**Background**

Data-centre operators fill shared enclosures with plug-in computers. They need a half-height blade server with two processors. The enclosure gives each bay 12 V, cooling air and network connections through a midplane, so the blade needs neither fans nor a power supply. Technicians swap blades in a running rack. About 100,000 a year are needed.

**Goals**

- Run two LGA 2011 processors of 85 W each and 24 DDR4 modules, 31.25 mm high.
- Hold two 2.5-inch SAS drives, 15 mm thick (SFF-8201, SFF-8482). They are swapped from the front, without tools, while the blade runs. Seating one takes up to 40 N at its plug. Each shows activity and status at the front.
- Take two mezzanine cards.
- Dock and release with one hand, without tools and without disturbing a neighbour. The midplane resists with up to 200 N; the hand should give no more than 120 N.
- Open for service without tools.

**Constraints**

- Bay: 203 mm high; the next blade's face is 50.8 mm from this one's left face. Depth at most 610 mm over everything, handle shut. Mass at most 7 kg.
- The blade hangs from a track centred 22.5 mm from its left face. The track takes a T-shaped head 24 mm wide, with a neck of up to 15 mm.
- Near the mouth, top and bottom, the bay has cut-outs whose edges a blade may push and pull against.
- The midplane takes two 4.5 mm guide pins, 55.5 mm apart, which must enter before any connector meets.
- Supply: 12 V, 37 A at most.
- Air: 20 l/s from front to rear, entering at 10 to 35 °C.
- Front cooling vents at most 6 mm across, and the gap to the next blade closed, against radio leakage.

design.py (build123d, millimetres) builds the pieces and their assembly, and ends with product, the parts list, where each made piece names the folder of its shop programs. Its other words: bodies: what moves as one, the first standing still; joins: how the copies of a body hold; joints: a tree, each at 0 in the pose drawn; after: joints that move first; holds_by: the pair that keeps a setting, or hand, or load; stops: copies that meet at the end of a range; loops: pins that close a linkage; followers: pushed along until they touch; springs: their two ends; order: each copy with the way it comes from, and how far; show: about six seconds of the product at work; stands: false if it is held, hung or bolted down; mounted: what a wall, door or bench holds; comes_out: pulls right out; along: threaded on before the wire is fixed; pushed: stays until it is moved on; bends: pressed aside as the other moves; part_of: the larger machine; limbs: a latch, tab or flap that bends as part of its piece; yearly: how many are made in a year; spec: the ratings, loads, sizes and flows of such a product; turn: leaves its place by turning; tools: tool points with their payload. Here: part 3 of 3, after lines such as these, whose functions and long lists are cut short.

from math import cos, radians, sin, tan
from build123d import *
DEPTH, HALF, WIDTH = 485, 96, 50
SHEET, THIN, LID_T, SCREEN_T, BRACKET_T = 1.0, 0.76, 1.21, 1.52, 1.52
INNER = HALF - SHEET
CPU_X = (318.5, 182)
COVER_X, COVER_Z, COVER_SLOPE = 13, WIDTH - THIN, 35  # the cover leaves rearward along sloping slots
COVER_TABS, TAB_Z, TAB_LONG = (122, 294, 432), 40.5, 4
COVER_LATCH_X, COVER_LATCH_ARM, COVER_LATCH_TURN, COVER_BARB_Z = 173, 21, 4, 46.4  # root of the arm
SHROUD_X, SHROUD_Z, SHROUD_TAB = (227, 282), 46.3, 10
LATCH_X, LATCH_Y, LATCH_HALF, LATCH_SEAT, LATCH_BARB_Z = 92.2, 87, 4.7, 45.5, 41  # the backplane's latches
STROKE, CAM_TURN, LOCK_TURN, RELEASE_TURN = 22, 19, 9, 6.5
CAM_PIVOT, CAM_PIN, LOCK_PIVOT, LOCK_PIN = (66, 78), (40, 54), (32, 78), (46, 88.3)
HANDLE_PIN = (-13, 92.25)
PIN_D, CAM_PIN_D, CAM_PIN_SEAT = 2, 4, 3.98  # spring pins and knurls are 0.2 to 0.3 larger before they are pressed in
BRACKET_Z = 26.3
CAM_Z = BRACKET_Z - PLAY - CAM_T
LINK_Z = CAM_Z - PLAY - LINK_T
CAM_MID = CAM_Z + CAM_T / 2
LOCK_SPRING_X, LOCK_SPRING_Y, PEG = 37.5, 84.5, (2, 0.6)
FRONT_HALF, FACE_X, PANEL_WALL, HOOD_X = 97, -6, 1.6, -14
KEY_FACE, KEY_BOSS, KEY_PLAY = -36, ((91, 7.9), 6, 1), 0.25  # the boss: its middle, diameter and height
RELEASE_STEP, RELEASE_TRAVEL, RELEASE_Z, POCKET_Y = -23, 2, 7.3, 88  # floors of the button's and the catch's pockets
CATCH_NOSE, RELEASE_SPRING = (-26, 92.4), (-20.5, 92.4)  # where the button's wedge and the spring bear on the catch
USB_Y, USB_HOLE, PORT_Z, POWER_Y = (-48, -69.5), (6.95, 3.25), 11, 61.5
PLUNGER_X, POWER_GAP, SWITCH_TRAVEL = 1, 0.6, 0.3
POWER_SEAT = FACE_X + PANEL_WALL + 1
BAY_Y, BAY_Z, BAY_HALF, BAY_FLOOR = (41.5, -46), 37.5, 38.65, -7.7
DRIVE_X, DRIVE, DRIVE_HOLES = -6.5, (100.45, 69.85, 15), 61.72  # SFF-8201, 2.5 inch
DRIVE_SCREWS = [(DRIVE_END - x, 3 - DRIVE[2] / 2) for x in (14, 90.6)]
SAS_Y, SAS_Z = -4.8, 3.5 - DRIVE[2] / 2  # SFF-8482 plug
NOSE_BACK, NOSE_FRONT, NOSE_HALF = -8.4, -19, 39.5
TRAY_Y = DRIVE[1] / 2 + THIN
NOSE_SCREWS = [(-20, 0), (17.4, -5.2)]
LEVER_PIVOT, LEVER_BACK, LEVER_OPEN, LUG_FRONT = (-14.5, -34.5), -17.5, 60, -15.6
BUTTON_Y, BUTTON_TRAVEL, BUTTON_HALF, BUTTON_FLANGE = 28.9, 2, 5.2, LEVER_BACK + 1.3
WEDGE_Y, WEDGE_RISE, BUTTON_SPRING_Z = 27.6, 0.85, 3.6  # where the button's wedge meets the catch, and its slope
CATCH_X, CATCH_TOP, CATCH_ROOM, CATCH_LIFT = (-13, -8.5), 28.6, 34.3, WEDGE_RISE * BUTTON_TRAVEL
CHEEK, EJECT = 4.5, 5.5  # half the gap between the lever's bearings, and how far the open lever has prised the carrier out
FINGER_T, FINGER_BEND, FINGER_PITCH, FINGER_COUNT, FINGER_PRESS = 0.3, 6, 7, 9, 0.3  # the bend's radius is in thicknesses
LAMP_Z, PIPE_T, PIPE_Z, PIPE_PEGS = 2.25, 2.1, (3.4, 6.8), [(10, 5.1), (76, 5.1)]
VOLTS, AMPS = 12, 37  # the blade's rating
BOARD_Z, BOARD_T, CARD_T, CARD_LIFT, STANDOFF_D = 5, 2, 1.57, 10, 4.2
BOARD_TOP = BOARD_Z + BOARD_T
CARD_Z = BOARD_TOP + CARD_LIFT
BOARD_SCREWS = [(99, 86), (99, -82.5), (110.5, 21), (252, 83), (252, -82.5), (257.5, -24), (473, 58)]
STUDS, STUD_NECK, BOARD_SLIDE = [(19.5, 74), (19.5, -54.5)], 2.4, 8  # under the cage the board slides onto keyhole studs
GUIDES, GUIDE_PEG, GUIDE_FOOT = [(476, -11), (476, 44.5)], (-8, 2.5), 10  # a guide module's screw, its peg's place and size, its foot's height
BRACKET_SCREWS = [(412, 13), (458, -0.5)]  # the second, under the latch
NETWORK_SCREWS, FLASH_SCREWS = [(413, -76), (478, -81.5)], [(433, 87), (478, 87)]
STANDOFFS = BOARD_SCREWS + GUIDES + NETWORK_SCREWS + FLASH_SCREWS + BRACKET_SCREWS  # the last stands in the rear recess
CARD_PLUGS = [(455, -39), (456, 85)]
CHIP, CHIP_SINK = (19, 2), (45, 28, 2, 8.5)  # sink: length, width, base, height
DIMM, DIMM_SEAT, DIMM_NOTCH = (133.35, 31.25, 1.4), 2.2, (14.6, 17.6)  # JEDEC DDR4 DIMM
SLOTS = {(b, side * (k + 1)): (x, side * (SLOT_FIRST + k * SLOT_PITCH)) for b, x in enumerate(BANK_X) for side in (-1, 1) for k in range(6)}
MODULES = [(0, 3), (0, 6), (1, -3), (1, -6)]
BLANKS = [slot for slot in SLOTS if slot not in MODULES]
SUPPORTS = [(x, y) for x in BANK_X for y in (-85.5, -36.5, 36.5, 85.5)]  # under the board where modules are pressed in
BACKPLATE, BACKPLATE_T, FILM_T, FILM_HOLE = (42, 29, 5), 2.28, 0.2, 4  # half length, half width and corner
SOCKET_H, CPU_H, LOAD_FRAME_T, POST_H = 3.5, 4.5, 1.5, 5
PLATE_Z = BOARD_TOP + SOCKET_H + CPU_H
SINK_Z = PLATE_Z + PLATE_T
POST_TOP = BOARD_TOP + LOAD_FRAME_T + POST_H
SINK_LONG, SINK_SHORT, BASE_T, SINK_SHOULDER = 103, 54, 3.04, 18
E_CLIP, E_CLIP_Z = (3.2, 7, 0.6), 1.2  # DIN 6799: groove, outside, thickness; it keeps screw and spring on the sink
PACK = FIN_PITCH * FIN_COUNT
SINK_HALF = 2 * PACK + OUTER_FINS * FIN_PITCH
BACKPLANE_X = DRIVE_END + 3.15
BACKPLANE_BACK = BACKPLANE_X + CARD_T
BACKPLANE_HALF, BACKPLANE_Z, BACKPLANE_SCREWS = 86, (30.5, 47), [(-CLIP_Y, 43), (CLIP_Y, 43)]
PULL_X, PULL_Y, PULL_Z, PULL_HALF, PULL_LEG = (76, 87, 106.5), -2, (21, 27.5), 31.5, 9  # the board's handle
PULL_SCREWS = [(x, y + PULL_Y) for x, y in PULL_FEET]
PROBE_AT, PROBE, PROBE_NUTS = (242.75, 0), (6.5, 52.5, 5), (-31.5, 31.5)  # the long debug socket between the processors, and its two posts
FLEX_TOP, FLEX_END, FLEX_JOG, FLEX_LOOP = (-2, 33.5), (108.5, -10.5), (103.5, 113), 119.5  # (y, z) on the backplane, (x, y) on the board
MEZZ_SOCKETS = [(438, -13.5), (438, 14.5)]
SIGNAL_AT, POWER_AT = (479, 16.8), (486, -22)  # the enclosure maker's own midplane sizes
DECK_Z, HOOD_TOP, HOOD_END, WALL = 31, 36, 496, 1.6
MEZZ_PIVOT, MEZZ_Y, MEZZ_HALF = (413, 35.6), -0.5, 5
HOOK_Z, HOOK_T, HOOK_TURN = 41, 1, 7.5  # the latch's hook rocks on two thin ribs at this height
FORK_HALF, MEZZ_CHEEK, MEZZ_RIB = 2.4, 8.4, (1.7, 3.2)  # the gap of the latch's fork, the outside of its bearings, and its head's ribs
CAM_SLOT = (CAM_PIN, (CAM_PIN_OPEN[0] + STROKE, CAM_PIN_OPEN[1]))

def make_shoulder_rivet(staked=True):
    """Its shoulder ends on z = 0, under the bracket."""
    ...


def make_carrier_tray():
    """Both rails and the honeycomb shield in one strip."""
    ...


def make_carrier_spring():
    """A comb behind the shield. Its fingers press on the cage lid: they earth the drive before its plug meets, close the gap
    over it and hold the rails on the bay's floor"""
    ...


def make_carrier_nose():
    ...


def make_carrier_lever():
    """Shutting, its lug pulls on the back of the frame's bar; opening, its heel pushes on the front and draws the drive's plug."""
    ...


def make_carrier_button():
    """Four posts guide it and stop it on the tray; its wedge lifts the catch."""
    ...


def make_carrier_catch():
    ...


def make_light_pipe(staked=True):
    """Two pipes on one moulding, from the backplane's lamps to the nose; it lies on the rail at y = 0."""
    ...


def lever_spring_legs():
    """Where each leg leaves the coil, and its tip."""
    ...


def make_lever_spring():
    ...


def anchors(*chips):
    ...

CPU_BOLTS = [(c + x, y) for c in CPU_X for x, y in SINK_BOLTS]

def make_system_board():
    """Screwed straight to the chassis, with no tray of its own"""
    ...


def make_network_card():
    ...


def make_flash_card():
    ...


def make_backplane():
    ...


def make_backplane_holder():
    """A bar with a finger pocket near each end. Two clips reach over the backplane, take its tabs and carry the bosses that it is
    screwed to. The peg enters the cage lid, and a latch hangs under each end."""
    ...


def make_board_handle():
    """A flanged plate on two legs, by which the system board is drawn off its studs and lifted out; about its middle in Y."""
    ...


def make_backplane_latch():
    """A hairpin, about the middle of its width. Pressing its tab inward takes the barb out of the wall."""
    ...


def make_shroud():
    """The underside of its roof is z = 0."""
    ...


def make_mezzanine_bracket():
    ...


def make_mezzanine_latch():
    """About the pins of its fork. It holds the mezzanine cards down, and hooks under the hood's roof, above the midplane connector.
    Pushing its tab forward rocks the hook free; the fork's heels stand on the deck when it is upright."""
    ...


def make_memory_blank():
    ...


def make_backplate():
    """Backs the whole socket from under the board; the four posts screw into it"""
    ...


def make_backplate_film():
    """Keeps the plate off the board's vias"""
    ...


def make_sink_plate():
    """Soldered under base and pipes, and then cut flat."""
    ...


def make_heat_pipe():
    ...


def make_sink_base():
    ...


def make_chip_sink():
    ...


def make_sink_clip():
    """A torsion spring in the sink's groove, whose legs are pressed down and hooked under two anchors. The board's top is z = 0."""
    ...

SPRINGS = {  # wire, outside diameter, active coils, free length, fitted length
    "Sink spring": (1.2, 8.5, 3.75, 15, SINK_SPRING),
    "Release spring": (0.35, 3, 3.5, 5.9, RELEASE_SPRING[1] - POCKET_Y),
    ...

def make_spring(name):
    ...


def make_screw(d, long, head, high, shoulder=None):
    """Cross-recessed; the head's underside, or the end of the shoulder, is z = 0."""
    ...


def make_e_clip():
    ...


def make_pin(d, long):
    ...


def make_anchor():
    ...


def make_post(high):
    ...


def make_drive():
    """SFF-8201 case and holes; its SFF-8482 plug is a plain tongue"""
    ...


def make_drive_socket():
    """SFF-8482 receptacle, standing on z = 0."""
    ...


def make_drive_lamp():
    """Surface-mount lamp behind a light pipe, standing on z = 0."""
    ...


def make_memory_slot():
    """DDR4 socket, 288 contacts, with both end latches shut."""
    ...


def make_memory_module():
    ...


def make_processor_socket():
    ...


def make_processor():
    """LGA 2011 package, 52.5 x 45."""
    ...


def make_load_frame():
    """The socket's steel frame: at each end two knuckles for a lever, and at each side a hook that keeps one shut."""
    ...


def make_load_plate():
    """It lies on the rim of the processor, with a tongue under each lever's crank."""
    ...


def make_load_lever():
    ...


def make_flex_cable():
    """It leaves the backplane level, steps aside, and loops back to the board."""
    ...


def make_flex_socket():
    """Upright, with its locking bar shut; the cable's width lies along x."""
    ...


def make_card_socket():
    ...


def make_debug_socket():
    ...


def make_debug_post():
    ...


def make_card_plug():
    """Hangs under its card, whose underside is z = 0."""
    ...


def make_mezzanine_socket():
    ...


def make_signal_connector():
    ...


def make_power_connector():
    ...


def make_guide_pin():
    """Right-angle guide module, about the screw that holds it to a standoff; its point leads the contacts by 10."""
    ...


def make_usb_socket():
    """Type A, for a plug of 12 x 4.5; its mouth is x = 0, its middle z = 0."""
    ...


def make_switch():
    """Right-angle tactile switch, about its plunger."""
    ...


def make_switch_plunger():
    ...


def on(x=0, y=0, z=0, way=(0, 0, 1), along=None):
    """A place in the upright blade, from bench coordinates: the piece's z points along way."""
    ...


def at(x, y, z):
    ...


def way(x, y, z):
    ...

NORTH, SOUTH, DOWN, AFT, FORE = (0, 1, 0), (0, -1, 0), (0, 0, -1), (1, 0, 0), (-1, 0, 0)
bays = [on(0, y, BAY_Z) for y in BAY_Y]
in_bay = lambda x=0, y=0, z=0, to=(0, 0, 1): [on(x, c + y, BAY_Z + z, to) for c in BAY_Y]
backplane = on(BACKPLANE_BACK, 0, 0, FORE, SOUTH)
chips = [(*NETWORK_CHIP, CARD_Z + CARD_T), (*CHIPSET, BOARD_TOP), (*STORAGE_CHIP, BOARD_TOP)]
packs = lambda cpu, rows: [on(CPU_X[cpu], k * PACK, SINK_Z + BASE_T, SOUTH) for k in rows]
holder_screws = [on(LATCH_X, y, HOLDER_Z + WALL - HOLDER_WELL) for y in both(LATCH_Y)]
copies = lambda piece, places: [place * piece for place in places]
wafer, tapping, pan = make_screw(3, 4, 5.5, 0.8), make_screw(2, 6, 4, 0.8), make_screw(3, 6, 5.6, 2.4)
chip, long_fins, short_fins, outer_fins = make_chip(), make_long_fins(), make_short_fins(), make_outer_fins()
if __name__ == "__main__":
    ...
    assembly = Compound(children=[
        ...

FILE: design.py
        *copies(make_shoulder_rivet(), [on(x, s * y, BRACKET_Z) for s in (1, -1) for x, y in (CAM_PIVOT, LOCK_PIVOT)]),  # Shoulder rivet
        on(LOCK_SPRING_X, LOCK_SPRING_Y, CAM_MID, NORTH) * make_spring("Lock-out spring"),  # Lock-out spring-1
        *copies(make_carrier_tray(), bays),  # Carrier tray
        *copies(make_carrier_spring(), bays),  # Carrier spring

        *copies(make_carrier_nose(), bays),  # Carrier nose
        *copies(make_carrier_lever(), bays),  # Carrier lever
        *copies(make_pin(PIN_D, DRIVE[2]), in_bay(*LEVER_PIVOT, -DRIVE[2] / 2)),  # Lever pin
        *copies(make_lever_spring(), in_bay(*LEVER_PIVOT)),  # Lever spring
        *copies(make_carrier_button(), in_bay(y=BUTTON_Y)),  # Carrier button
        *copies(make_spring("Button spring"), in_bay(BUTTON_FLANGE, BUTTON_Y, BUTTON_SPRING_Z, AFT)),  # Button spring
        *copies(make_carrier_catch(), bays),  # Carrier catch
        *copies(make_spring("Catch spring"), in_bay(sum(CATCH_X) / 2, CATCH_TOP, 0, NORTH)),  # Catch spring
        *copies(make_light_pipe(), in_bay(y=TRAY_Y)),  # Light pipe
        *copies(tapping, [on(NOSE_BACK + THIN + FINGER_T, c + y, BAY_Z + z, AFT) for c in BAY_Y for y, z in NOSE_SCREWS]),  # Nose screw
        *copies(make_drive(), bays),  # Drive

        *copies(make_screw(3, 3.5, 5.5, 0.8), [on(x, c + s * TRAY_Y, BAY_Z + z, (0, s, 0)) for c in BAY_Y for s in (1, -1) for x, z in DRIVE_SCREWS]),  # Drive screw
        backplane * make_backplane(),  # Backplane-1

        *copies(make_drive_socket(), in_bay(BACKPLANE_X, SAS_Y, SAS_Z, FORE)),  # Drive socket
        *copies(make_drive_lamp(), [p for z in PIPE_Z for p in in_bay(BACKPLANE_X, TRAY_Y + PIPE_T / 2, z, FORE)]),  # Drive lamp
        on() * make_backplane_holder(),  # Backplane holder-1
        *copies(make_backplane_latch(), [on(LATCH_X, along=a) for a in (AFT, FORE)]),  # Backplane latch
        *copies(tapping, [on(BACKPLANE_X, *p, FORE) for p in BACKPLANE_SCREWS] + holder_screws),  # Backplane screw
        on(z=BOARD_Z) * make_system_board(),  # System board-1
        *copies(pan, [on(*p, BOARD_TOP) for p in BOARD_SCREWS]),  # Board screw
        on(y=PULL_Y) * make_board_handle(),  # Board handle-1
        *copies(pan, [on(*p, BOARD_Z, DOWN) for p in PULL_SCREWS]),  # Handle screw
        on(*PROBE_AT, BOARD_TOP) * make_debug_socket(),  # Debug socket-1
        *copies(make_debug_post(), [on(PROBE_AT[0], y, BOARD_TOP) for y in PROBE_NUTS]),  # Debug post
        *copies(make_flex_socket(), [on(*FLEX_END, BOARD_TOP, along=NORTH), on(BACKPLANE_BACK, *FLEX_TOP, AFT)]),  # Flex socket
        on() * make_flex_cable(),  # Flex cable-1
        *copies(make_usb_socket(), [on(FACE_X + 0.5, y, PORT_Z) for y in USB_Y]),  # USB socket
        on(0, POWER_Y, PORT_Z) * make_switch(),  # Power switch-1
        on(0, POWER_Y, PORT_Z) * make_switch_plunger(),  # Switch plunger-1
        *copies(make_memory_slot(), [on(*p, BOARD_TOP) for p in SLOTS.values()]),  # Memory slot
        *copies(make_memory_module(), [on(*SLOTS[k], BOARD_TOP + DIMM_SEAT, SOUTH) for k in MODULES]),  # Memory module
        *copies(make_memory_blank(), [on(*SLOTS[k], BOARD_TOP + DIMM_SEAT, SOUTH) for k in BLANKS]),  # Memory blank
        *copies(make_processor_socket(), [on(x, 0, BOARD_TOP) for x in CPU_X]),  # Processor socket
        *copies(make_processor(), [on(x, 0, BOARD_TOP + SOCKET_H) for x in CPU_X]),  # Processor
        *copies(make_load_frame(), [on(x, 0, BOARD_TOP) for x in CPU_X]),  # Load frame
        *copies(make_load_plate(), [on(x, 0, BOARD_TOP) for x in CPU_X]),  # Load plate
        *copies(make_load_lever(), [on(x, 0, BOARD_TOP, along=a) for x in CPU_X for a in (AFT, FORE)]),  # Load lever
        *copies(make_backplate(), [on(x, 0, BOARD_Z - FILM_T - BACKPLATE_T) for x in CPU_X]),  # Backplate
        *copies(make_backplate_film(), [on(x, 0, BOARD_Z - FILM_T) for x in CPU_X]),  # Backplate film
        *copies(make_post(POST_H), [on(*p, POST_TOP - POST_H) for p in CPU_BOLTS]),  # Socket post
        *copies(make_sink_base(), [on(x, 0, SINK_Z) for x in CPU_X]),  # Sink base
        *copies(make_sink_plate(), [on(x, 0, PLATE_Z) for x in CPU_X]),  # Sink plate
        *copies(make_heat_pipe(), [on(x, 0, SINK_Z, along=a) for x in CPU_X for a in (AFT, FORE)]),  # Heat pipe
        *copies(long_fins, packs(0, (0, 1))),  # Long copper fins
        *copies(outer_fins, packs(0, (-2, SINK_HALF / PACK))),  # Outer copper fins
        *copies(short_fins, packs(0, (-1, 2))),  # Short copper fins
        *copies(long_fins, packs(1, (0, 1))),  # Long aluminium fins
        *copies(outer_fins, packs(1, (-2, SINK_HALF / PACK))),  # Outer aluminium fins
        *copies(short_fins, packs(1, (-1, 2))),  # Short aluminium fins
        *copies(make_spring("Sink spring"), [on(*p, SINK_Z + BASE_T) for p in CPU_BOLTS]),  # Sink spring
        *copies(make_screw(3, 3, 10, 3, (5, SINK_SHOULDER)), [on(*p, POST_TOP) for p in CPU_BOLTS]),  # Sink screw
        *copies(make_e_clip(), [on(x, y, POST_TOP + E_CLIP_Z, along=SOUTH if y > 0 else NORTH) for x, y in CPU_BOLTS]),  # Screw clip
        on(z=SHROUD_Z) * make_shroud(),  # Shroud-1
        *copies(make_post(CARD_LIFT), [on(*p, BOARD_TOP) for p in NETWORK_SCREWS + FLASH_SCREWS]),  # Card post
        *copies(make_card_socket(), [on(*p, BOARD_TOP) for p in CARD_PLUGS]),  # Card socket
        *copies(make_card_plug(), [on(*p, CARD_Z) for p in CARD_PLUGS]),  # Card plug
        on(z=CARD_Z) * make_network_card(),  # Network card-1
        on(z=CARD_Z) * make_flash_card(),  # Flash card-1
        *copies(pan, [on(*p, CARD_Z + CARD_T) for p in NETWORK_SCREWS + FLASH_SCREWS]),  # Card screw
        on(*chips[0]) * chip,  # Network chip-1
        on(*chips[1]) * chip,  # Chipset-1
        on(*chips[2]) * chip,  # Storage chip-1
        *copies(make_chip_sink(), [on(x, y, z + CHIP[1]) for x, y, z in chips]),  # Chip sink
        *copies(make_sink_clip(), [on(*p) for p in chips]),  # Sink clip
        *copies(make_anchor(), [on(*p, z) for x, y, z in chips for p in anchors((x, y))]),  # Clip anchor
        *copies(make_mezzanine_socket(), [on(*p, BOARD_TOP) for p in MEZZ_SOCKETS]),  # Mezzanine socket
        on(*SIGNAL_AT, BOARD_TOP) * make_signal_connector(),  # Signal connector-1
        on(*POWER_AT, BOARD_TOP) * make_power_connector(),  # Power connector-1
        *copies(make_guide_pin(), [on(*p, BOARD_TOP) for p in GUIDES]),  # Guide pin
        *copies(make_screw(3, 16, 5.6, 2.4), [on(*p, BOARD_TOP + GUIDE_FOOT) for p in GUIDES]),  # Guide screw
        on() * make_mezzanine_bracket(),  # Mezzanine bracket-1
        *copies(make_screw(3, 8, 5.6, 2.4), [on(*p, BOARD_TOP + WALL) for p in BRACKET_SCREWS]),  # Bracket screw
        on(MEZZ_PIVOT[0], MEZZ_Y, MEZZ_PIVOT[1]) * make_mezzanine_latch(),  # Mezzanine latch-1
        *copies(make_pin(PIN_D, 6), [on(MEZZ_PIVOT[0], MEZZ_Y + y, MEZZ_PIVOT[1], NORTH) for y in (-MEZZ_CHEEK, MEZZ_CHEEK - 6)]),  # Latch pin
    ])


def made(name, material, finish, **more):
    return {name: {"folder": name.lower().replace(" ", "_").replace("-", "_"), "material": material, "finish": finish, **more}}


def bought(names, sold_as, finish, material, grams, **more):
    return {name: {"bought": sold_as, "finish": finish, "material": material, "grams": grams, **more} for name in names.split(", ")}


def thread(male, d, pitch, start, end):
    return {"male": male, "d": d, "pitch": pitch, "from": [0, 0, start], "to": [0, 0, end]}


def some(name, *numbers):
    """Copies by number; one number n gives 1 to n."""
    return [f"{name}-{k}" for k in (range(1, numbers[0] + 1) if len(numbers) == 1 else range(numbers[0], numbers[1] + 1))]


def put(copies, side, travel=60):
    return {"put": [copies] if isinstance(copies, str) else copies, "from": side, "travel": travel}


def carrier_copies(n):
    single = ("Carrier tray", "Carrier spring", "Carrier nose", "Lever pin", "Lever spring", "Catch spring", "Button spring", "Light pipe", "Drive")
    return [f"{name}-{n}" for name in single] + some("Nose screw", 2 * n - 1, 2 * n) + some("Drive screw", 4 * n - 3, 4 * n)


def carrier_steps(n):
    return [
        {"group": f"nose {n}", "steps": [
            {"put": [f"Carrier nose-{n}"]}, put(f"Carrier button-{n}", REAR), put(f"Lever spring-{n}", FRONT), put(f"Carrier lever-{n}", FRONT),
            put(f"Lever pin-{n}", RIGHT), {"put": [f"Carrier catch-{n}"], "path": [way(0, CATCH_LIFT, 0), way(30, 0, 0)]},
            put(f"Catch spring-{n}", REAR), put(f"Button spring-{n}", REAR)]},
        {"group": f"carrier {n}", "steps": [
            {"put": [f"Carrier tray-{n}"]}, put(f"Light pipe-{n}", TOP), put(f"@nose {n}", FRONT), put(f"Carrier spring-{n}", RIGHT),
            put(some("Nose screw", 2 * n - 1, 2 * n), REAR), put(f"Drive-{n}", LEFT), put(some("Drive screw", 4 * n - 3, 4 * n - 2), TOP),
            put(some("Drive screw", 4 * n - 1, 4 * n), BOTTOM)]},
        put(f"@carrier {n}", FRONT, 150)]  # it goes in with its lever open, which is shut afterwards


def cam_steps(n, inward):
    lock = [put("Cam pin-3", LEFT)] if n == 1 else []
    return [
        {"group": f"cam {n}", "steps": [{"put": [f"Cam-{n}"]}, put(f"Cam pin-{n}", LEFT)]},
        {"group": f"cam gear {n}", "steps": [
            {"put": [f"Cam bracket-{n}"]}, put(f"@cam {n}", LEFT), *([put("Lock-out-1", LEFT), *lock] if lock else []), put(f"Link-{n}", LEFT),
            put(some("Shoulder rivet", 2 * n - 1, 2 * n), LEFT), *([put("Lock-out spring-1", TOP)] if lock else [])]},
        {"put": [f"@cam gear {n}"], "path": [way(0, 20 * inward, 0), way(0, 0, 60)]},
        put(some("Wall screw", 4 * n - 3, 4 * n - 2), way(0, -inward, 0))]


def sink_steps(n, metal):
    springs, screws, clips = (some(name, 4 * n - 3, 4 * n) for name in ("Sink spring", "Sink screw", "Screw clip"))
    return [{"group": f"sink {n}", "steps": [
        {"put": [f"Sink base-{n}"]}, put(f"Sink plate-{n}", LEFT), put(some("Heat pipe", 2 * n - 1, 2 * n), RIGHT),
        *[put(pack, RIGHT) for pack in some(f"Long {metal} fins", 2) + some(f"Outer {metal} fins", 2) + some(f"Short {metal} fins", 2)],
        put(springs, RIGHT), put(screws, RIGHT), put(clips[::2], BOTTOM), put(clips[1::2], TOP)]}, put(f"@sink {n}", RIGHT)]


def clip_steps(n):
    """The clip is laid in the groove, and each leg is pressed down and threaded through its anchor."""
    return [put(some("Clip anchor", 2 * n - 1, 2 * n), RIGHT), put(f"Chip sink-{n}", RIGHT), {"put": [f"Sink clip-{n}"], "in_place": "threaded"}]


FRONT, REAR, LEFT, RIGHT, TOP, BOTTOM = [0, -1, 0], [0, 1, 0], [-1, 0, 0], [1, 0, 0], [0, 0, 1], [0, 0, -1]
GALVANISED, PLASTIC, STEEL, BLACK, GREY = "galvanised steel DX51D", "PC-ABS V0", "zinc steel", "#1c1d20 plastic", "#8b8d92 paint"
BRIGHT, BLACKENED, BLUE = "zinc steel", "blackened steel", "#6f94dc plastic"
SOLDERED = [*some("Memory slot", 24), *some("Processor socket", 2), *some("USB socket", 2), *some("Card socket", 2), *some("Mezzanine socket", 2),
            *some("Debug post", 2), "Debug socket-1", "Flex socket-1", "Power switch-1", "Chipset-1", "Storage chip-1", "Signal connector-1", "Power connector-1"]
CLINCHED = [*some("Standoff", len(STANDOFFS) - 1), "Short standoff-1", *some("Board stud", 2)]
SLOT_OF = {key: f"Memory slot-{k + 1}" for k, key in enumerate(SLOTS)}
COVER_WAY = way(cos(radians(COVER_SLOPE)), 0, sin(radians(COVER_SLOPE)))
SLOT_WAY = Vector(CAM_SLOT[1]) - Vector(CAM_SLOT[0])
LEG_TIPS = [tip + Vector(LEVER_PIVOT) for _, tip in lever_spring_legs()]
CARRIERS, BAYS = list(enumerate(BAY_Y, 1)), ["Upper bay-1", "Lower bay-1"]

product = {
    "name": "Half-height two-socket blade server",
    "yearly": 100000,
    "stands": False, "mounted": ["Rail-1", "Chassis-1"], "part_of": "blade enclosure",
    "pieces": {
        **made("Chassis", GALVANISED, BRIGHT), **made("Cover", GALVANISED, BRIGHT), **made("Cage lid", GALVANISED, BRIGHT),
        **made("Upper bay", GALVANISED, BRIGHT, set=True), **made("Lower bay", GALVANISED, BRIGHT, set=True), **made("Board handle", GALVANISED, BRIGHT),
        **made("Screen", "steel DC01", BLACKENED), **made("Cam bracket", GALVANISED, BRIGHT),
        **made("Carrier tray", "steel DC01", BLACKENED), **made("Rail", "steel DC01", "black paint"), **made("Link", "steel C45", BLACKENED),
        **made("Cam", "case-hardening steel 16MnCr5", STEEL), **made("Lock-out", "case-hardening steel 16MnCr5", STEEL),
        **made("Shoulder rivet", "cold-heading steel C10C", STEEL, set=True), **made("Backplate", "structural steel S355", STEEL),
        **made("Backplate film", "PC", BLACK), **made("Carrier spring", "stainless spring steel 301", "stainless steel", flexible=True),
        **made("Handle", "aluminium A380", GREY), **made("Front frame", "aluminium A380", GREY),
        **made("Release button", "zinc", "#c4c7ce paint"), **made("Release catch", "zinc", "nickel"), **made("Carrier lever", "zinc", GREY),
        **made("Handle grip", "rubber EPDM", "black rubber"), **made("Backplane latch", PLASTIC, BLUE),
        **made("Front panel", PLASTIC, BLACK), **made("Power button", PLASTIC, BLACK), **made("Shroud", PLASTIC, BLACK),
        **made("Memory blank", PLASTIC, "#303138 plastic"), **made("Backplane holder", PLASTIC, BLACK), **made("Mezzanine bracket", PLASTIC, BLACK),
        **made("Mezzanine latch", PLASTIC, BLUE), **made("Cover latch", PLASTIC, BLUE), **made("Carrier nose", PLASTIC, "#3c3d42 plastic"),
        **made("Carrier button", PLASTIC, "#3c3d42 plastic"), **made("Carrier catch", "acetal (POM)", BLACK),
        **made("Light pipe", "PC", "#8ee02a plastic", set=True),
        **made("Sink base", "copper", "nickel"), **made("Sink plate", "copper", "copper"),
        **made("Long copper fins", "copper", "copper"), **made("Short copper fins", "copper", "copper"),
        **made("Outer copper fins", "copper", "copper"), **made("Outer aluminium fins", "aluminium 1050-H14", "nickel"),
        **made("Long aluminium fins", "aluminium 1050-H14", "nickel"), **made("Short aluminium fins", "aluminium 1050-H14", "nickel"),
        **made("Chip sink", "aluminium 6063-T6", "black anodised aluminium"), **made("Sink clip", "spring steel", STEEL, flexible=True),
        **made("Lever spring", "spring steel", "steel"), **{k: v for name in SPRINGS for k, v in made(name, "spring steel", "steel").items()},
        **{k: v for name in ("System board", "Network card", "Flash card", "Backplane") for k, v in made(name, "FR4", "#1f6b38 plastic").items()},
        "Standoff": {"bought": "STANDOFF M3x5"}, "Short standoff": {"bought": "STANDOFF M3x4.5"},
        "Rail rivet": {"bought": "RIVET 3x2"}, "Frame screw": {"bought": "ISO7045 M2.5x12"},
        "Board screw": {"bought": "ISO7045 M3x6"}, "Card screw": {"bought": "ISO7045 M3x6"}, "Bracket screw": {"bought": "ISO7045 M3x8"},
        "Guide screw": {"bought": "ISO7045 M3x16"}, "Handle screw": {"bought": "ISO7045 M3x6"}, "Screw clip": {"bought": "DIN6799 3.2"},
        **bought("Board stud", "self-clinching keyhole standoff 4.2 x 5, for a 2 mm board", "stainless steel", "stainless steel", 0.7),
        **bought("Board support", "self-adhesive board support 6 x 4, nylon", "white plastic", "PA6", 0.1),
        **bought("Gasket", "shielding gasket 9 x 5, plated fabric over foam, with conductive adhesive", "#a39a80 plastic", "foam", 1.5),
        **bought("Cover gasket", "shielding gasket 6 x 1.5, plated fabric over foam, with conductive adhesive", "#a39a80 plastic", "foam", 0.6),
        **bought("Lamp pipe", "press-in panel light pipe 3 x 8", "clear", "PC", 0.1),
        **bought("Clip anchor", "solder anchor for a heat-sink clip, 5 pitch", "tin", "brass", 0.1),
        **bought("Handle pin", "slotted spring pin ISO 8752, 2 x 26", "steel", "spring steel", 0.4),
        **bought("Link pin", "slotted spring pin ISO 8752, 2 x 14", "steel", "spring steel", 0.2),
        **bought("Cam pin", "hardened pin 4 x 6, knurled at one end", "steel", "steel", 0.6),
        **bought("Lever pin", "hinge pin 2 x 15, knurled at one end", "steel", "steel", 0.35),
        **bought("Latch pin", "hinge pin 2 x 6, knurled at one end", "steel", "steel", 0.15),
        **bought("Cage screw, Wall screw", "wafer-head screw M3 x 4, cross recess, locking patch", STEEL, STEEL, 0.4, threads=[thread(True, 3, 0.5, 0, -4)]),
        **bought("Drive screw", "wafer-head screw M3 x 3.5, cross recess, locking patch", STEEL, STEEL, 0.4, threads=[thread(True, 3, 0.5, 0, -3.5)]),
        **bought("Latch screw, Panel screw, Nose screw, Backplane screw", "wafer-head thread-forming screw 2 x 6, cross recess", STEEL, STEEL, 0.2,
                 threads=[thread(True, 2, -0.8, 0, -6)]),
        **bought("Sink screw", "captive heat-sink shoulder screw 5 x 18, M3, grooved for a clip, cross recess", "nickel", STEEL, 4.5,
                 threads=[thread(True, 3, 0.5, 0, -3)]),
        **bought("Socket post", "male-female hexagon standoff M3 x 5 + 6, 5.5 across flats, steel", STEEL, STEEL, 1.1,
                 threads=[thread(True, 3, 0.5, 0, -6), thread(False, 3, 0.5, POST_H, 1.5)]),
        **bought("Card post", "male-female hexagon standoff M3 x 10 + 6, 5.5 across flats, steel", STEEL, STEEL, 2,
                 threads=[thread(True, 3, 0.5, 0, -6), thread(False, 3, 0.5, CARD_LIFT, CARD_LIFT - 6)]),
        **bought("Drive", "2.5 inch SAS drive 1 TB 7200 rpm, 15 mm, 7 W", "aluminium", "aluminium", 200, threads=[
            {"male": False, "d": 3, "pitch": 0.5, "from": [x, s * DRIVE[1] / 2, z], "to": [x, s * (DRIVE[1] / 2 - 4), z]}
            for x, z in DRIVE_SCREWS for s in (-1, 1)]),
        **bought("Drive socket", "SAS receptacle SFF-8482, 29 contacts, vertical", BLACK, "plastic", 2),
        **bought("Drive lamp", "surface-mount LED 2 x 1.25 x 0.8, green", "#8ee02a plastic", "plastic", 0.01),
        **bought("Flex socket", "flat-cable socket with locking bar, 40 contacts, 0.5 pitch, vertical", BLACK, "plastic", 0.8),
        **bought("Flex cable", "flat flexible cable, 40 ways, 0.5 pitch, 100 ohm pairs", "#c8761c plastic", "PET", 0.8, flexible=True),
        **bought("USB socket", "USB type A receptacle, right angle", "nickel", "steel", 2),
        **bought("Power switch", "tactile switch 6 x 6, right angle, 1.6 N", BLACK, "plastic", 0.3),
        **bought("Switch plunger", "tactile switch 6 x 6, right angle, 1.6 N", BLACK, "plastic", 0.03),
        **bought("Memory slot", "DDR4 DIMM socket, 288 contacts, with end latches", BLACK, "plastic", 9),

        **bought("Memory module", "DDR4 registered DIMM 16 GB, 1.2 V 4 W", "#1f6b38 plastic", "FR4", 18),
        **bought("Processor socket", "LGA 2011 socket", BLACK, "plastic", 15),
        **bought("Processor", "server processor LGA 2011, 6 cores, 85 W", "nickel", "copper", 48),
        **{k: v for name, grams in (("Load frame", 24), ("Load plate", 18), ("Load lever", 4))
           for k, v in bought(name, "LGA 2011 loading mechanism with insulator, load plate and two levers", "stainless steel", "stainless steel", grams).items()},
        **bought("Heat pipe", "heat pipe 6 x 90, flattened to 3", "copper", "copper", 9),
        **bought("Network chip", "Ethernet controller BGA 19 x 19, 5 W", BLACK, "plastic", 2),
        **bought("Chipset", "chipset BGA 19 x 19, 6 W", BLACK, "plastic", 2),
        **bought("Storage chip", "SAS controller BGA 19 x 19, 6 W", BLACK, "plastic", 2),
        **bought("Card socket", "board-to-board socket 2 x 20, 0.8 pitch, 10 stack", BLACK, "plastic", 1),
        **bought("Debug socket", "board-to-board socket 2 x 60, 0.8 pitch, 5 stack", BLACK, "plastic", 2),
        **bought("Debug post", "surface-mount spacer 4.5 x 5, M2.5 inside", "tin", "steel", 0.4),
        **bought("Card plug", "board-to-board plug 2 x 20, 0.8 pitch, 10 stack", BLACK, "plastic", 1),
        **bought("Mezzanine socket", "mezzanine array socket 8 x 12", "#ddd6b8 plastic", "plastic", 10),
        **bought("Signal connector", "right-angle backplane signal connector, 120 contacts", BLACK, "plastic", 30),

        **bought("Power connector", "right-angle backplane power connector, 2 x 40 A", BLACK, "plastic", 9),
        **bought("Guide pin", "right-angle guide module, pin 4.5, screw and peg mounting", "nickel", "zinc", 12),
    },
    "bodies": {
        "chassis": ["Chassis-1"],
        "handle": ["Handle-1", "Handle grip-1", "Release spring-1", *some("Handle pin", 2), *some("Link pin", 2), *some("Link", 2)],
        "release": ["Release button-1"], "release catch": ["Release catch-1"],
        "top cam": ["Cam-1", "Cam pin-1"], "bottom cam": ["Cam-2", "Cam pin-2"], "lock-out": ["Lock-out-1", "Cam pin-3"],
        "power": ["Power button-1"], "plunger": ["Switch plunger-1"],
        "cover": ["Cover-1", "Cover latch-1", "Cover gasket-1", *some("Latch screw", 2)],
        "mezzanine latch": ["Mezzanine latch-1"], "shroud": ["Shroud-1"],
        **{f"carrier {n}": carrier_copies(n) for n, _ in CARRIERS},
        **{f"{part} {n}": [f"Carrier {part}-{n}"] for n, _ in CARRIERS for part in ("lever", "button", "catch")},
    },
    "joins": [
        *[[s, "Chassis-1", "press"] for s in CLINCHED],
        *[[bay, "Cage lid-1", "stake"] for bay in BAYS],
        *[[f"Shoulder rivet-{k + 1}", f"Cam bracket-{k // 2 + 1}", "stake"] for k in range(4)],
        *[[f"{pin}-{n}", seat, "press"] for pin in ("Handle pin", "Link pin") for n in (1, 2) for seat in ("Handle-1", f"Link-{n}")],
        ["Cam pin-1", "Cam-1", "press"], ["Cam pin-2", "Cam-2", "press"], ["Cam pin-3", "Lock-out-1", "press"],
        ["Gasket-1", "Cage lid-1", "glue"], ["Cover gasket-1", "Cover-1", "glue"], ["Handle grip-1", "Handle-1", "glue"],
        *[[pin, "Mezzanine bracket-1", "press"] for pin in some("Latch pin", 2)],
        ["Lamp pipe-1", "Front panel-1", "press"], *[[s, "Chassis-1", "glue"] for s in some("Board support", len(SUPPORTS))],
        *[join for n in (1, 2) for join in ([f"Backplane latch-{n}", "Chassis-1", "snap"], [f"Backplate film-{n}", f"Backplate-{n}", "glue"])],
        *[[f"Lever pin-{n}", f"Carrier nose-{n}", "press"] for n, _ in CARRIERS],
        *[[f"Light pipe-{n}", f"Carrier tray-{n}", "stake"] for n, _ in CARRIERS],
        *[[part, "System board-1", "solder"] for part in SOLDERED + some("Clip anchor", 3, 6)],
        *[[part, "Network card-1", "solder"] for part in ("Network chip-1", "Card plug-1", *some("Clip anchor", 2))],
        ["Card plug-2", "Flash card-1", "solder"], *[[s, "Backplane-1", "solder"] for s in (*some("Drive socket", 2), *some("Drive lamp", 4), "Flex socket-2")],
        # Thermal tape under the chip sinks, and paste under the processors' sinks, have no thickness
        *[[f"Chip sink-{k}", chip, "glue"] for k, chip in enumerate(("Network chip-1", "Chipset-1", "Storage chip-1"), 1)],
        *[[f"Memory module-{k}", SLOT_OF[key], "snap"] for k, key in enumerate(MODULES, 1)],
        *[[f"Memory blank-{k}", SLOT_OF[key], "snap"] for k, key in enumerate(BLANKS, 1)],
        *[[part, f"Sink base-{n}", "solder"] for n, metal in ((1, "copper"), (2, "aluminium"))
          for part in some("Heat pipe", 2 * n - 1, 2 * n) + some(f"Long {metal} fins", 2) + some(f"Outer {metal} fins", 2)
          + some(f"Short {metal} fins", 2) + [f"Sink plate-{n}"]],
    ],
    "joints": [
        {"name": "handle", "type": "slide", "on": "chassis", "moves": "handle", "at": at(0, 0, LINK_Z), "axis": FRONT, "range": [0, STROKE],
         "after": {"release": RELEASE_TRAVEL}, "holds_by": ["Release catch-1", "Screen-1"]},
        {"name": "release", "type": "slide", "on": "handle", "moves": "release", "at": at(KEY_FACE, *KEY_BOSS[0]), "axis": REAR, "range": [0, RELEASE_TRAVEL]},
        {"name": "release catch", "type": "hinge", "on": "handle", "moves": "release catch", "at": at(*HANDLE_PIN, RELEASE_Z), "axis": RIGHT,
         "range": [0, RELEASE_TURN]},
        {"name": "top cam", "type": "hinge", "on": "chassis", "moves": "top cam", "at": at(*CAM_PIVOT, CAM_MID), "axis": LEFT, "range": [0, CAM_TURN]},
        {"name": "bottom cam", "type": "hinge", "on": "chassis", "moves": "bottom cam", "at": at(CAM_PIVOT[0], -CAM_PIVOT[1], CAM_MID), "axis": RIGHT,
         "range": [0, CAM_TURN]},
        {"name": "lock-out", "type": "hinge", "on": "chassis", "moves": "lock-out", "at": at(*LOCK_PIVOT, CAM_MID), "axis": LEFT,
         "range": [-LOCK_TURN, LOCK_TURN], "after": {"release": RELEASE_TRAVEL, "handle": STROKE}},
        *[{"name": name, "type": "slide", "on": "chassis", "moves": name, "at": at(0, POWER_Y, PORT_Z), "axis": REAR, "range": [0, travel]}
          for name, travel in (("power", POWER_GAP + SWITCH_TRAVEL), ("plunger", SWITCH_TRAVEL))],
        {"name": "cover", "type": "slide", "on": "chassis", "moves": "cover", "at": at(COVER_TABS[1], 0, TAB_Z), "axis": COVER_WAY, "range": [0, 170],
         "comes_out": True, "after": {"cover latch": COVER_LATCH_TURN}, "holds_by": ["Cover latch-1", "Chassis-1"]},
        {"name": "mezzanine latch", "type": "hinge", "on": "chassis", "moves": "mezzanine latch", "at": at(MEZZ_PIVOT[0], MEZZ_Y, MEZZ_PIVOT[1]),
         "axis": BOTTOM, "range": [0, 90], "after": {"cover latch": COVER_LATCH_TURN, "cover": 170, "mezzanine hook": HOOK_TURN},
         "holds_by": ["Mezzanine latch-1", "Mezzanine bracket-1"]},
        {"name": "shroud", "type": "slide", "on": "chassis", "moves": "shroud", "at": at(SHROUD_X[0], 0, SHROUD_Z), "axis": RIGHT, "range": [0, 20],
         "comes_out": True, "after": {"cover latch": COVER_LATCH_TURN, "cover": 170}},
        *[joint for n, y in CARRIERS for joint in (
            {"name": f"carrier {n}", "type": "slide", "on": "chassis", "moves": f"carrier {n}", "at": at(0, y, BAY_Z), "axis": FRONT, "range": [0, 120],
             "comes_out": True, "after": {f"button {n}": BUTTON_TRAVEL, f"lever {n}": LEVER_OPEN}, "holds_by": [f"Carrier lever-{n}", "Front frame-1"]},
            {"name": f"lever {n}", "type": "hinge", "on": f"carrier {n}", "moves": f"lever {n}", "at": at(LEVER_PIVOT[0], y + LEVER_PIVOT[1], BAY_Z),
             "axis": RIGHT, "range": [0, LEVER_OPEN], "after": {f"button {n}": BUTTON_TRAVEL}, "holds_by": [f"Carrier lever-{n}", f"Carrier catch-{n}"]},
            {"name": f"button {n}", "type": "slide", "on": f"carrier {n}", "moves": f"button {n}", "at": at(NOSE_FRONT, y + BUTTON_Y, BAY_Z), "axis": REAR,
             "range": [0, BUTTON_TRAVEL]},
            {"name": f"catch {n}", "type": "slide", "on": f"carrier {n}", "moves": f"catch {n}", "at": at(sum(CATCH_X) / 2, y + CATCH_TOP, BAY_Z), "axis": TOP,
             "range": [0, CATCH_LIFT]})],
    ],
    "loops": [{"between": ["handle", cam], "type": "slot", "at": at(CAM_PIN[0], s * CAM_PIN[1], CAM_Z), "axis": RIGHT,
               "along": way(SLOT_WAY.X, s * SLOT_WAY.Y, 0)} for cam, s in (("top cam", 1), ("bottom cam", -1))],
    "followers": [{"joint": f"catch {n}", "between": [f"Carrier catch-{n}", f"Carrier button-{n}"], "toward": -1} for n, _ in CARRIERS] + [
        {"joint": f"carrier {n}", "between": [f"Carrier lever-{n}", "Front frame-1"], "pushed": True} for n, _ in CARRIERS] + [
        {"joint": "plunger", "between": ["Switch plunger-1", "Power button-1"], "toward": -1},
        {"joint": "release catch", "between": ["Release catch-1", "Release button-1"], "toward": -1}],
    "bends": [[f"Carrier spring-{n}", "Cage lid-1"] for n, _ in CARRIERS],
    "stops": [  # a hard shove on a carrier ends 0.3 further on, at the front panel
        {"joint": "handle", "at": 0, "between": ["Link-1", "Shoulder rivet-2"]},
        {"joint": "handle", "at": STROKE, "between": ["Link-1", "Shoulder rivet-1"]},
        {"joint": "release", "at": 0, "between": ["Release button-1", "Handle pin-1"]},
        {"joint": "release", "at": RELEASE_TRAVEL, "between": ["Release button-1", "Handle-1"]},
        *[{"joint": f"lever {n}", "at": LEVER_OPEN, "between": [f"Carrier lever-{n}", f"Carrier nose-{n}"]} for n, _ in CARRIERS],
        *[{"joint": f"carrier {n}", "at": 0, "between": [f"Drive-{n}", f"Drive socket-{n}"]} for n, _ in CARRIERS],
    ],
    "limbs": [
        {"name": "cover latch", "of": "Cover latch-1", "box": [[0, 80, 42], [COVER_LATCH_ARM + 6, HALF + 1, WIDTH + 1]],
         "at": at(COVER_LATCH_X, 91.8, COVER_Z), "axis": LEFT, "range": [0, COVER_LATCH_TURN]},
        {"name": "mezzanine hook", "of": "Mezzanine latch-1", "box": [[HOOD_END - MEZZ_PIVOT[0] - 2.3, -7, -6], [HOOD_END - MEZZ_PIVOT[0] + 3, 7, 14]],
         "at": at(HOOD_END - 2.3, MEZZ_Y, HOOK_Z), "axis": BOTTOM, "range": [0, HOOK_TURN]},
    ],
    "springs": [
        {"copy": "Power spring-1", "from": ["power", at(POWER_SEAT, POWER_Y, PORT_Z)], "to": ["chassis", at(0, POWER_Y, PORT_Z)]},
        {"copy": "Release spring-1", "from": ["release catch", at(*RELEASE_SPRING, RELEASE_Z)], "to": ["handle", at(RELEASE_SPRING[0], POCKET_Y, RELEASE_Z)]},
        {"copy": "Lock-out spring-1", "from": ["lock-out", at(LOCK_SPRING_X, LOCK_SPRING_Y, CAM_MID)], "to": ["chassis", at(LOCK_SPRING_X, INNER, CAM_MID)]},
        *[{"copy": f"Catch spring-{n}", "from": [f"catch {n}", at(sum(CATCH_X) / 2, y + CATCH_TOP, BAY_Z)],
           "to": [f"carrier {n}", at(sum(CATCH_X) / 2, y + CATCH_ROOM, BAY_Z)]} for n, y in CARRIERS],
        *[{"copy": f"Button spring-{n}", "from": [f"button {n}", at(BUTTON_FLANGE, y + BUTTON_Y, BAY_Z + BUTTON_SPRING_Z)],
           "to": [f"carrier {n}", at(NOSE_BACK, y + BUTTON_Y, BAY_Z + BUTTON_SPRING_Z)]} for n, y in CARRIERS],
        *[{"copy": f"Lever spring-{n}", "from": [f"lever {n}", at(*(LEG_TIPS[0] + (0, y, BAY_Z)))],
           "to": [f"carrier {n}", at(*(LEG_TIPS[1] + (0, y, BAY_Z)))]} for n, y in CARRIERS],
    ],
    "order": [
        {"put": ["Chassis-1"]}, put(CLINCHED, LEFT), put("Rail-1", TOP), put(some("Rail rivet", 4), TOP),
        put(some("Board support", len(SUPPORTS)), RIGHT), *cam_steps(1, -1), *cam_steps(2, 1),
        {"group": "cage", "steps": [{"put": ["Cage lid-1"]}, put(BAYS, LEFT)]},
        put("@cage", FRONT, 110), put(some("Cage screw", 4), RIGHT),
        {"group": "front", "steps": [
            {"put": ["Front panel-1"]}, put("Power button-1", REAR), put("Power spring-1", REAR), put("Screen-1", REAR), put(some("Panel screw", 2), REAR),
            put("Front frame-1", FRONT), put(some("Frame screw", 2), REAR), put("Panel screw-3", RIGHT), put("Lamp pipe-1", FRONT)]},
        put("@front", FRONT), put(some("Wall screw", 3, 4), TOP), put(some("Wall screw", 7, 8), BOTTOM), put("Gasket-1", RIGHT),
        {"group": "handle", "steps": [{"put": ["Handle-1"]}, put("Handle grip-1", REAR)]},
        put("@handle", FRONT), put(some("Link pin", 2), LEFT),
        {**put("Release catch-1", FRONT), "turn": {"at": at(*HANDLE_PIN, RELEASE_Z), "axis": RIGHT, "angle": RELEASE_TURN}},
        put("Release spring-1", FRONT), put("Release button-1", FRONT), put(some("Handle pin", 2), LEFT),
        *[{"group": f"backplate {n}", "steps": [{"put": [f"Backplate-{n}"]}, put(f"Backplate film-{n}", RIGHT)]} for n in (1, 2)],
        {"group": "board", "steps": [
            {"put": ["System board-1"]}, put([p for p in SOLDERED if "switch" not in p], RIGHT), put(["Power switch-1", "Switch plunger-1"], RIGHT),
            *clip_steps(2), *clip_steps(3), put(some("Processor", 2), RIGHT),
            *[put([f"Load frame-{n}", f"Load plate-{n}", *some("Load lever", 2 * n - 1, 2 * n)], RIGHT) for n in (1, 2)],
            put("@backplate 1", LEFT), put("@backplate 2", LEFT), put(some("Socket post", 8), RIGHT),
            put("Board handle-1", RIGHT), put(some("Handle screw", 2), LEFT)]},
        # The board goes in and out under the cage, with the whole front left on
        {"put": ["@board"], "path": [way(BOARD_SLIDE, 0, 0), way(0, 0, 4), way(100, 0, 0), way(0, 0, 60)]},
        put(some("Board screw", len(BOARD_SCREWS)) + some("Card post", 4) + some("Guide pin", 2), RIGHT), put(some("Guide screw", 2), RIGHT),
        *sink_steps(1, "copper"), *sink_steps(2, "aluminium"),
        put(some("Memory module", len(MODULES)) + some("Memory blank", len(BLANKS)), RIGHT),
        {"group": "network card", "steps": [
            {"put": ["Network card-1"]}, put("Card plug-1", LEFT), put("Network chip-1", RIGHT), *clip_steps(1)]},
        {"group": "flash card", "steps": [{"put": ["Flash card-1"]}, put("Card plug-2", LEFT)]},
        put("@network card", RIGHT), put("@flash card", RIGHT), put(some("Card screw", 4), RIGHT),
        put("Mezzanine bracket-1", RIGHT), put(some("Bracket screw", 2), RIGHT), put("Mezzanine latch-1", RIGHT),
        {"put": ["Latch pin-1"], "path": [way(0, -8, 0), way(0, 0, 30)]}, {"put": ["Latch pin-2"], "path": [way(0, 8, 0), way(0, 0, 30)]},
        {"group": "backplane", "steps": [
            {"put": ["Backplane-1"]}, put(some("Drive socket", 2) + some("Drive lamp", 4), FRONT), put("Flex socket-2", REAR), put("Backplane holder-1", RIGHT),
            put(some("Backplane screw", 2), FRONT), put(some("Backplane latch", 2), FRONT), put(some("Backplane screw", 3, 4), RIGHT),
            put("Flex cable-1", REAR)]},
        put("@backplane", RIGHT), put("Shroud-1", RIGHT),
        {"group": "cover", "steps": [{"put": ["Cover-1"]}, put("Cover latch-1", LEFT), put(some("Latch screw", 2), RIGHT), put("Cover gasket-1", LEFT)]},
        put("@cover", COVER_WAY),
        *carrier_steps(1), *carrier_steps(2),
    ],
    "show": [
        {"move": {"release": RELEASE_TRAVEL}, "seconds": 0.3}, {"move": {"handle": STROKE}, "seconds": 0.8}, {"move": {"handle": 0}, "seconds": 0.8},
        {"move": {"release": 0}, "seconds": 0.2}, {"move": {"button 1": BUTTON_TRAVEL}, "seconds": 0.3}, {"move": {"lever 1": LEVER_OPEN}, "seconds": 0.4},
        {"move": {"carrier 1": 100}, "seconds": 0.9}, {"move": {"carrier 1": EJECT}, "seconds": 0.9}, {"move": {"lever 1": 0}, "seconds": 0.4},
        {"move": {"button 1": 0}, "seconds": 0.2}, {"move": {"power": POWER_GAP + SWITCH_TRAVEL}, "seconds": 0.2}, {"light": True, "seconds": 0.8},
    ],
    "spec": {
        "size": [50, 545, None], "volts": VOLTS, "watts": VOLTS * AMPS,
        "mates": [["Drive-1", "drive 2.5"], ["Memory module-1", "DIMM"]],
        "swap": {"pull": FRONT, "grip": "Handle-1", "release": "release", "tools": False},
        "air": {"in": FRONT, "watts": VOLTS * AMPS, "rise": 20, "m_s": 3, "inlet": 35},
        "work": [{"drive": "handle", "by": "hand", "out": "top cam", "travel": CAM_TURN, "newtons": 3500}],
    },
}
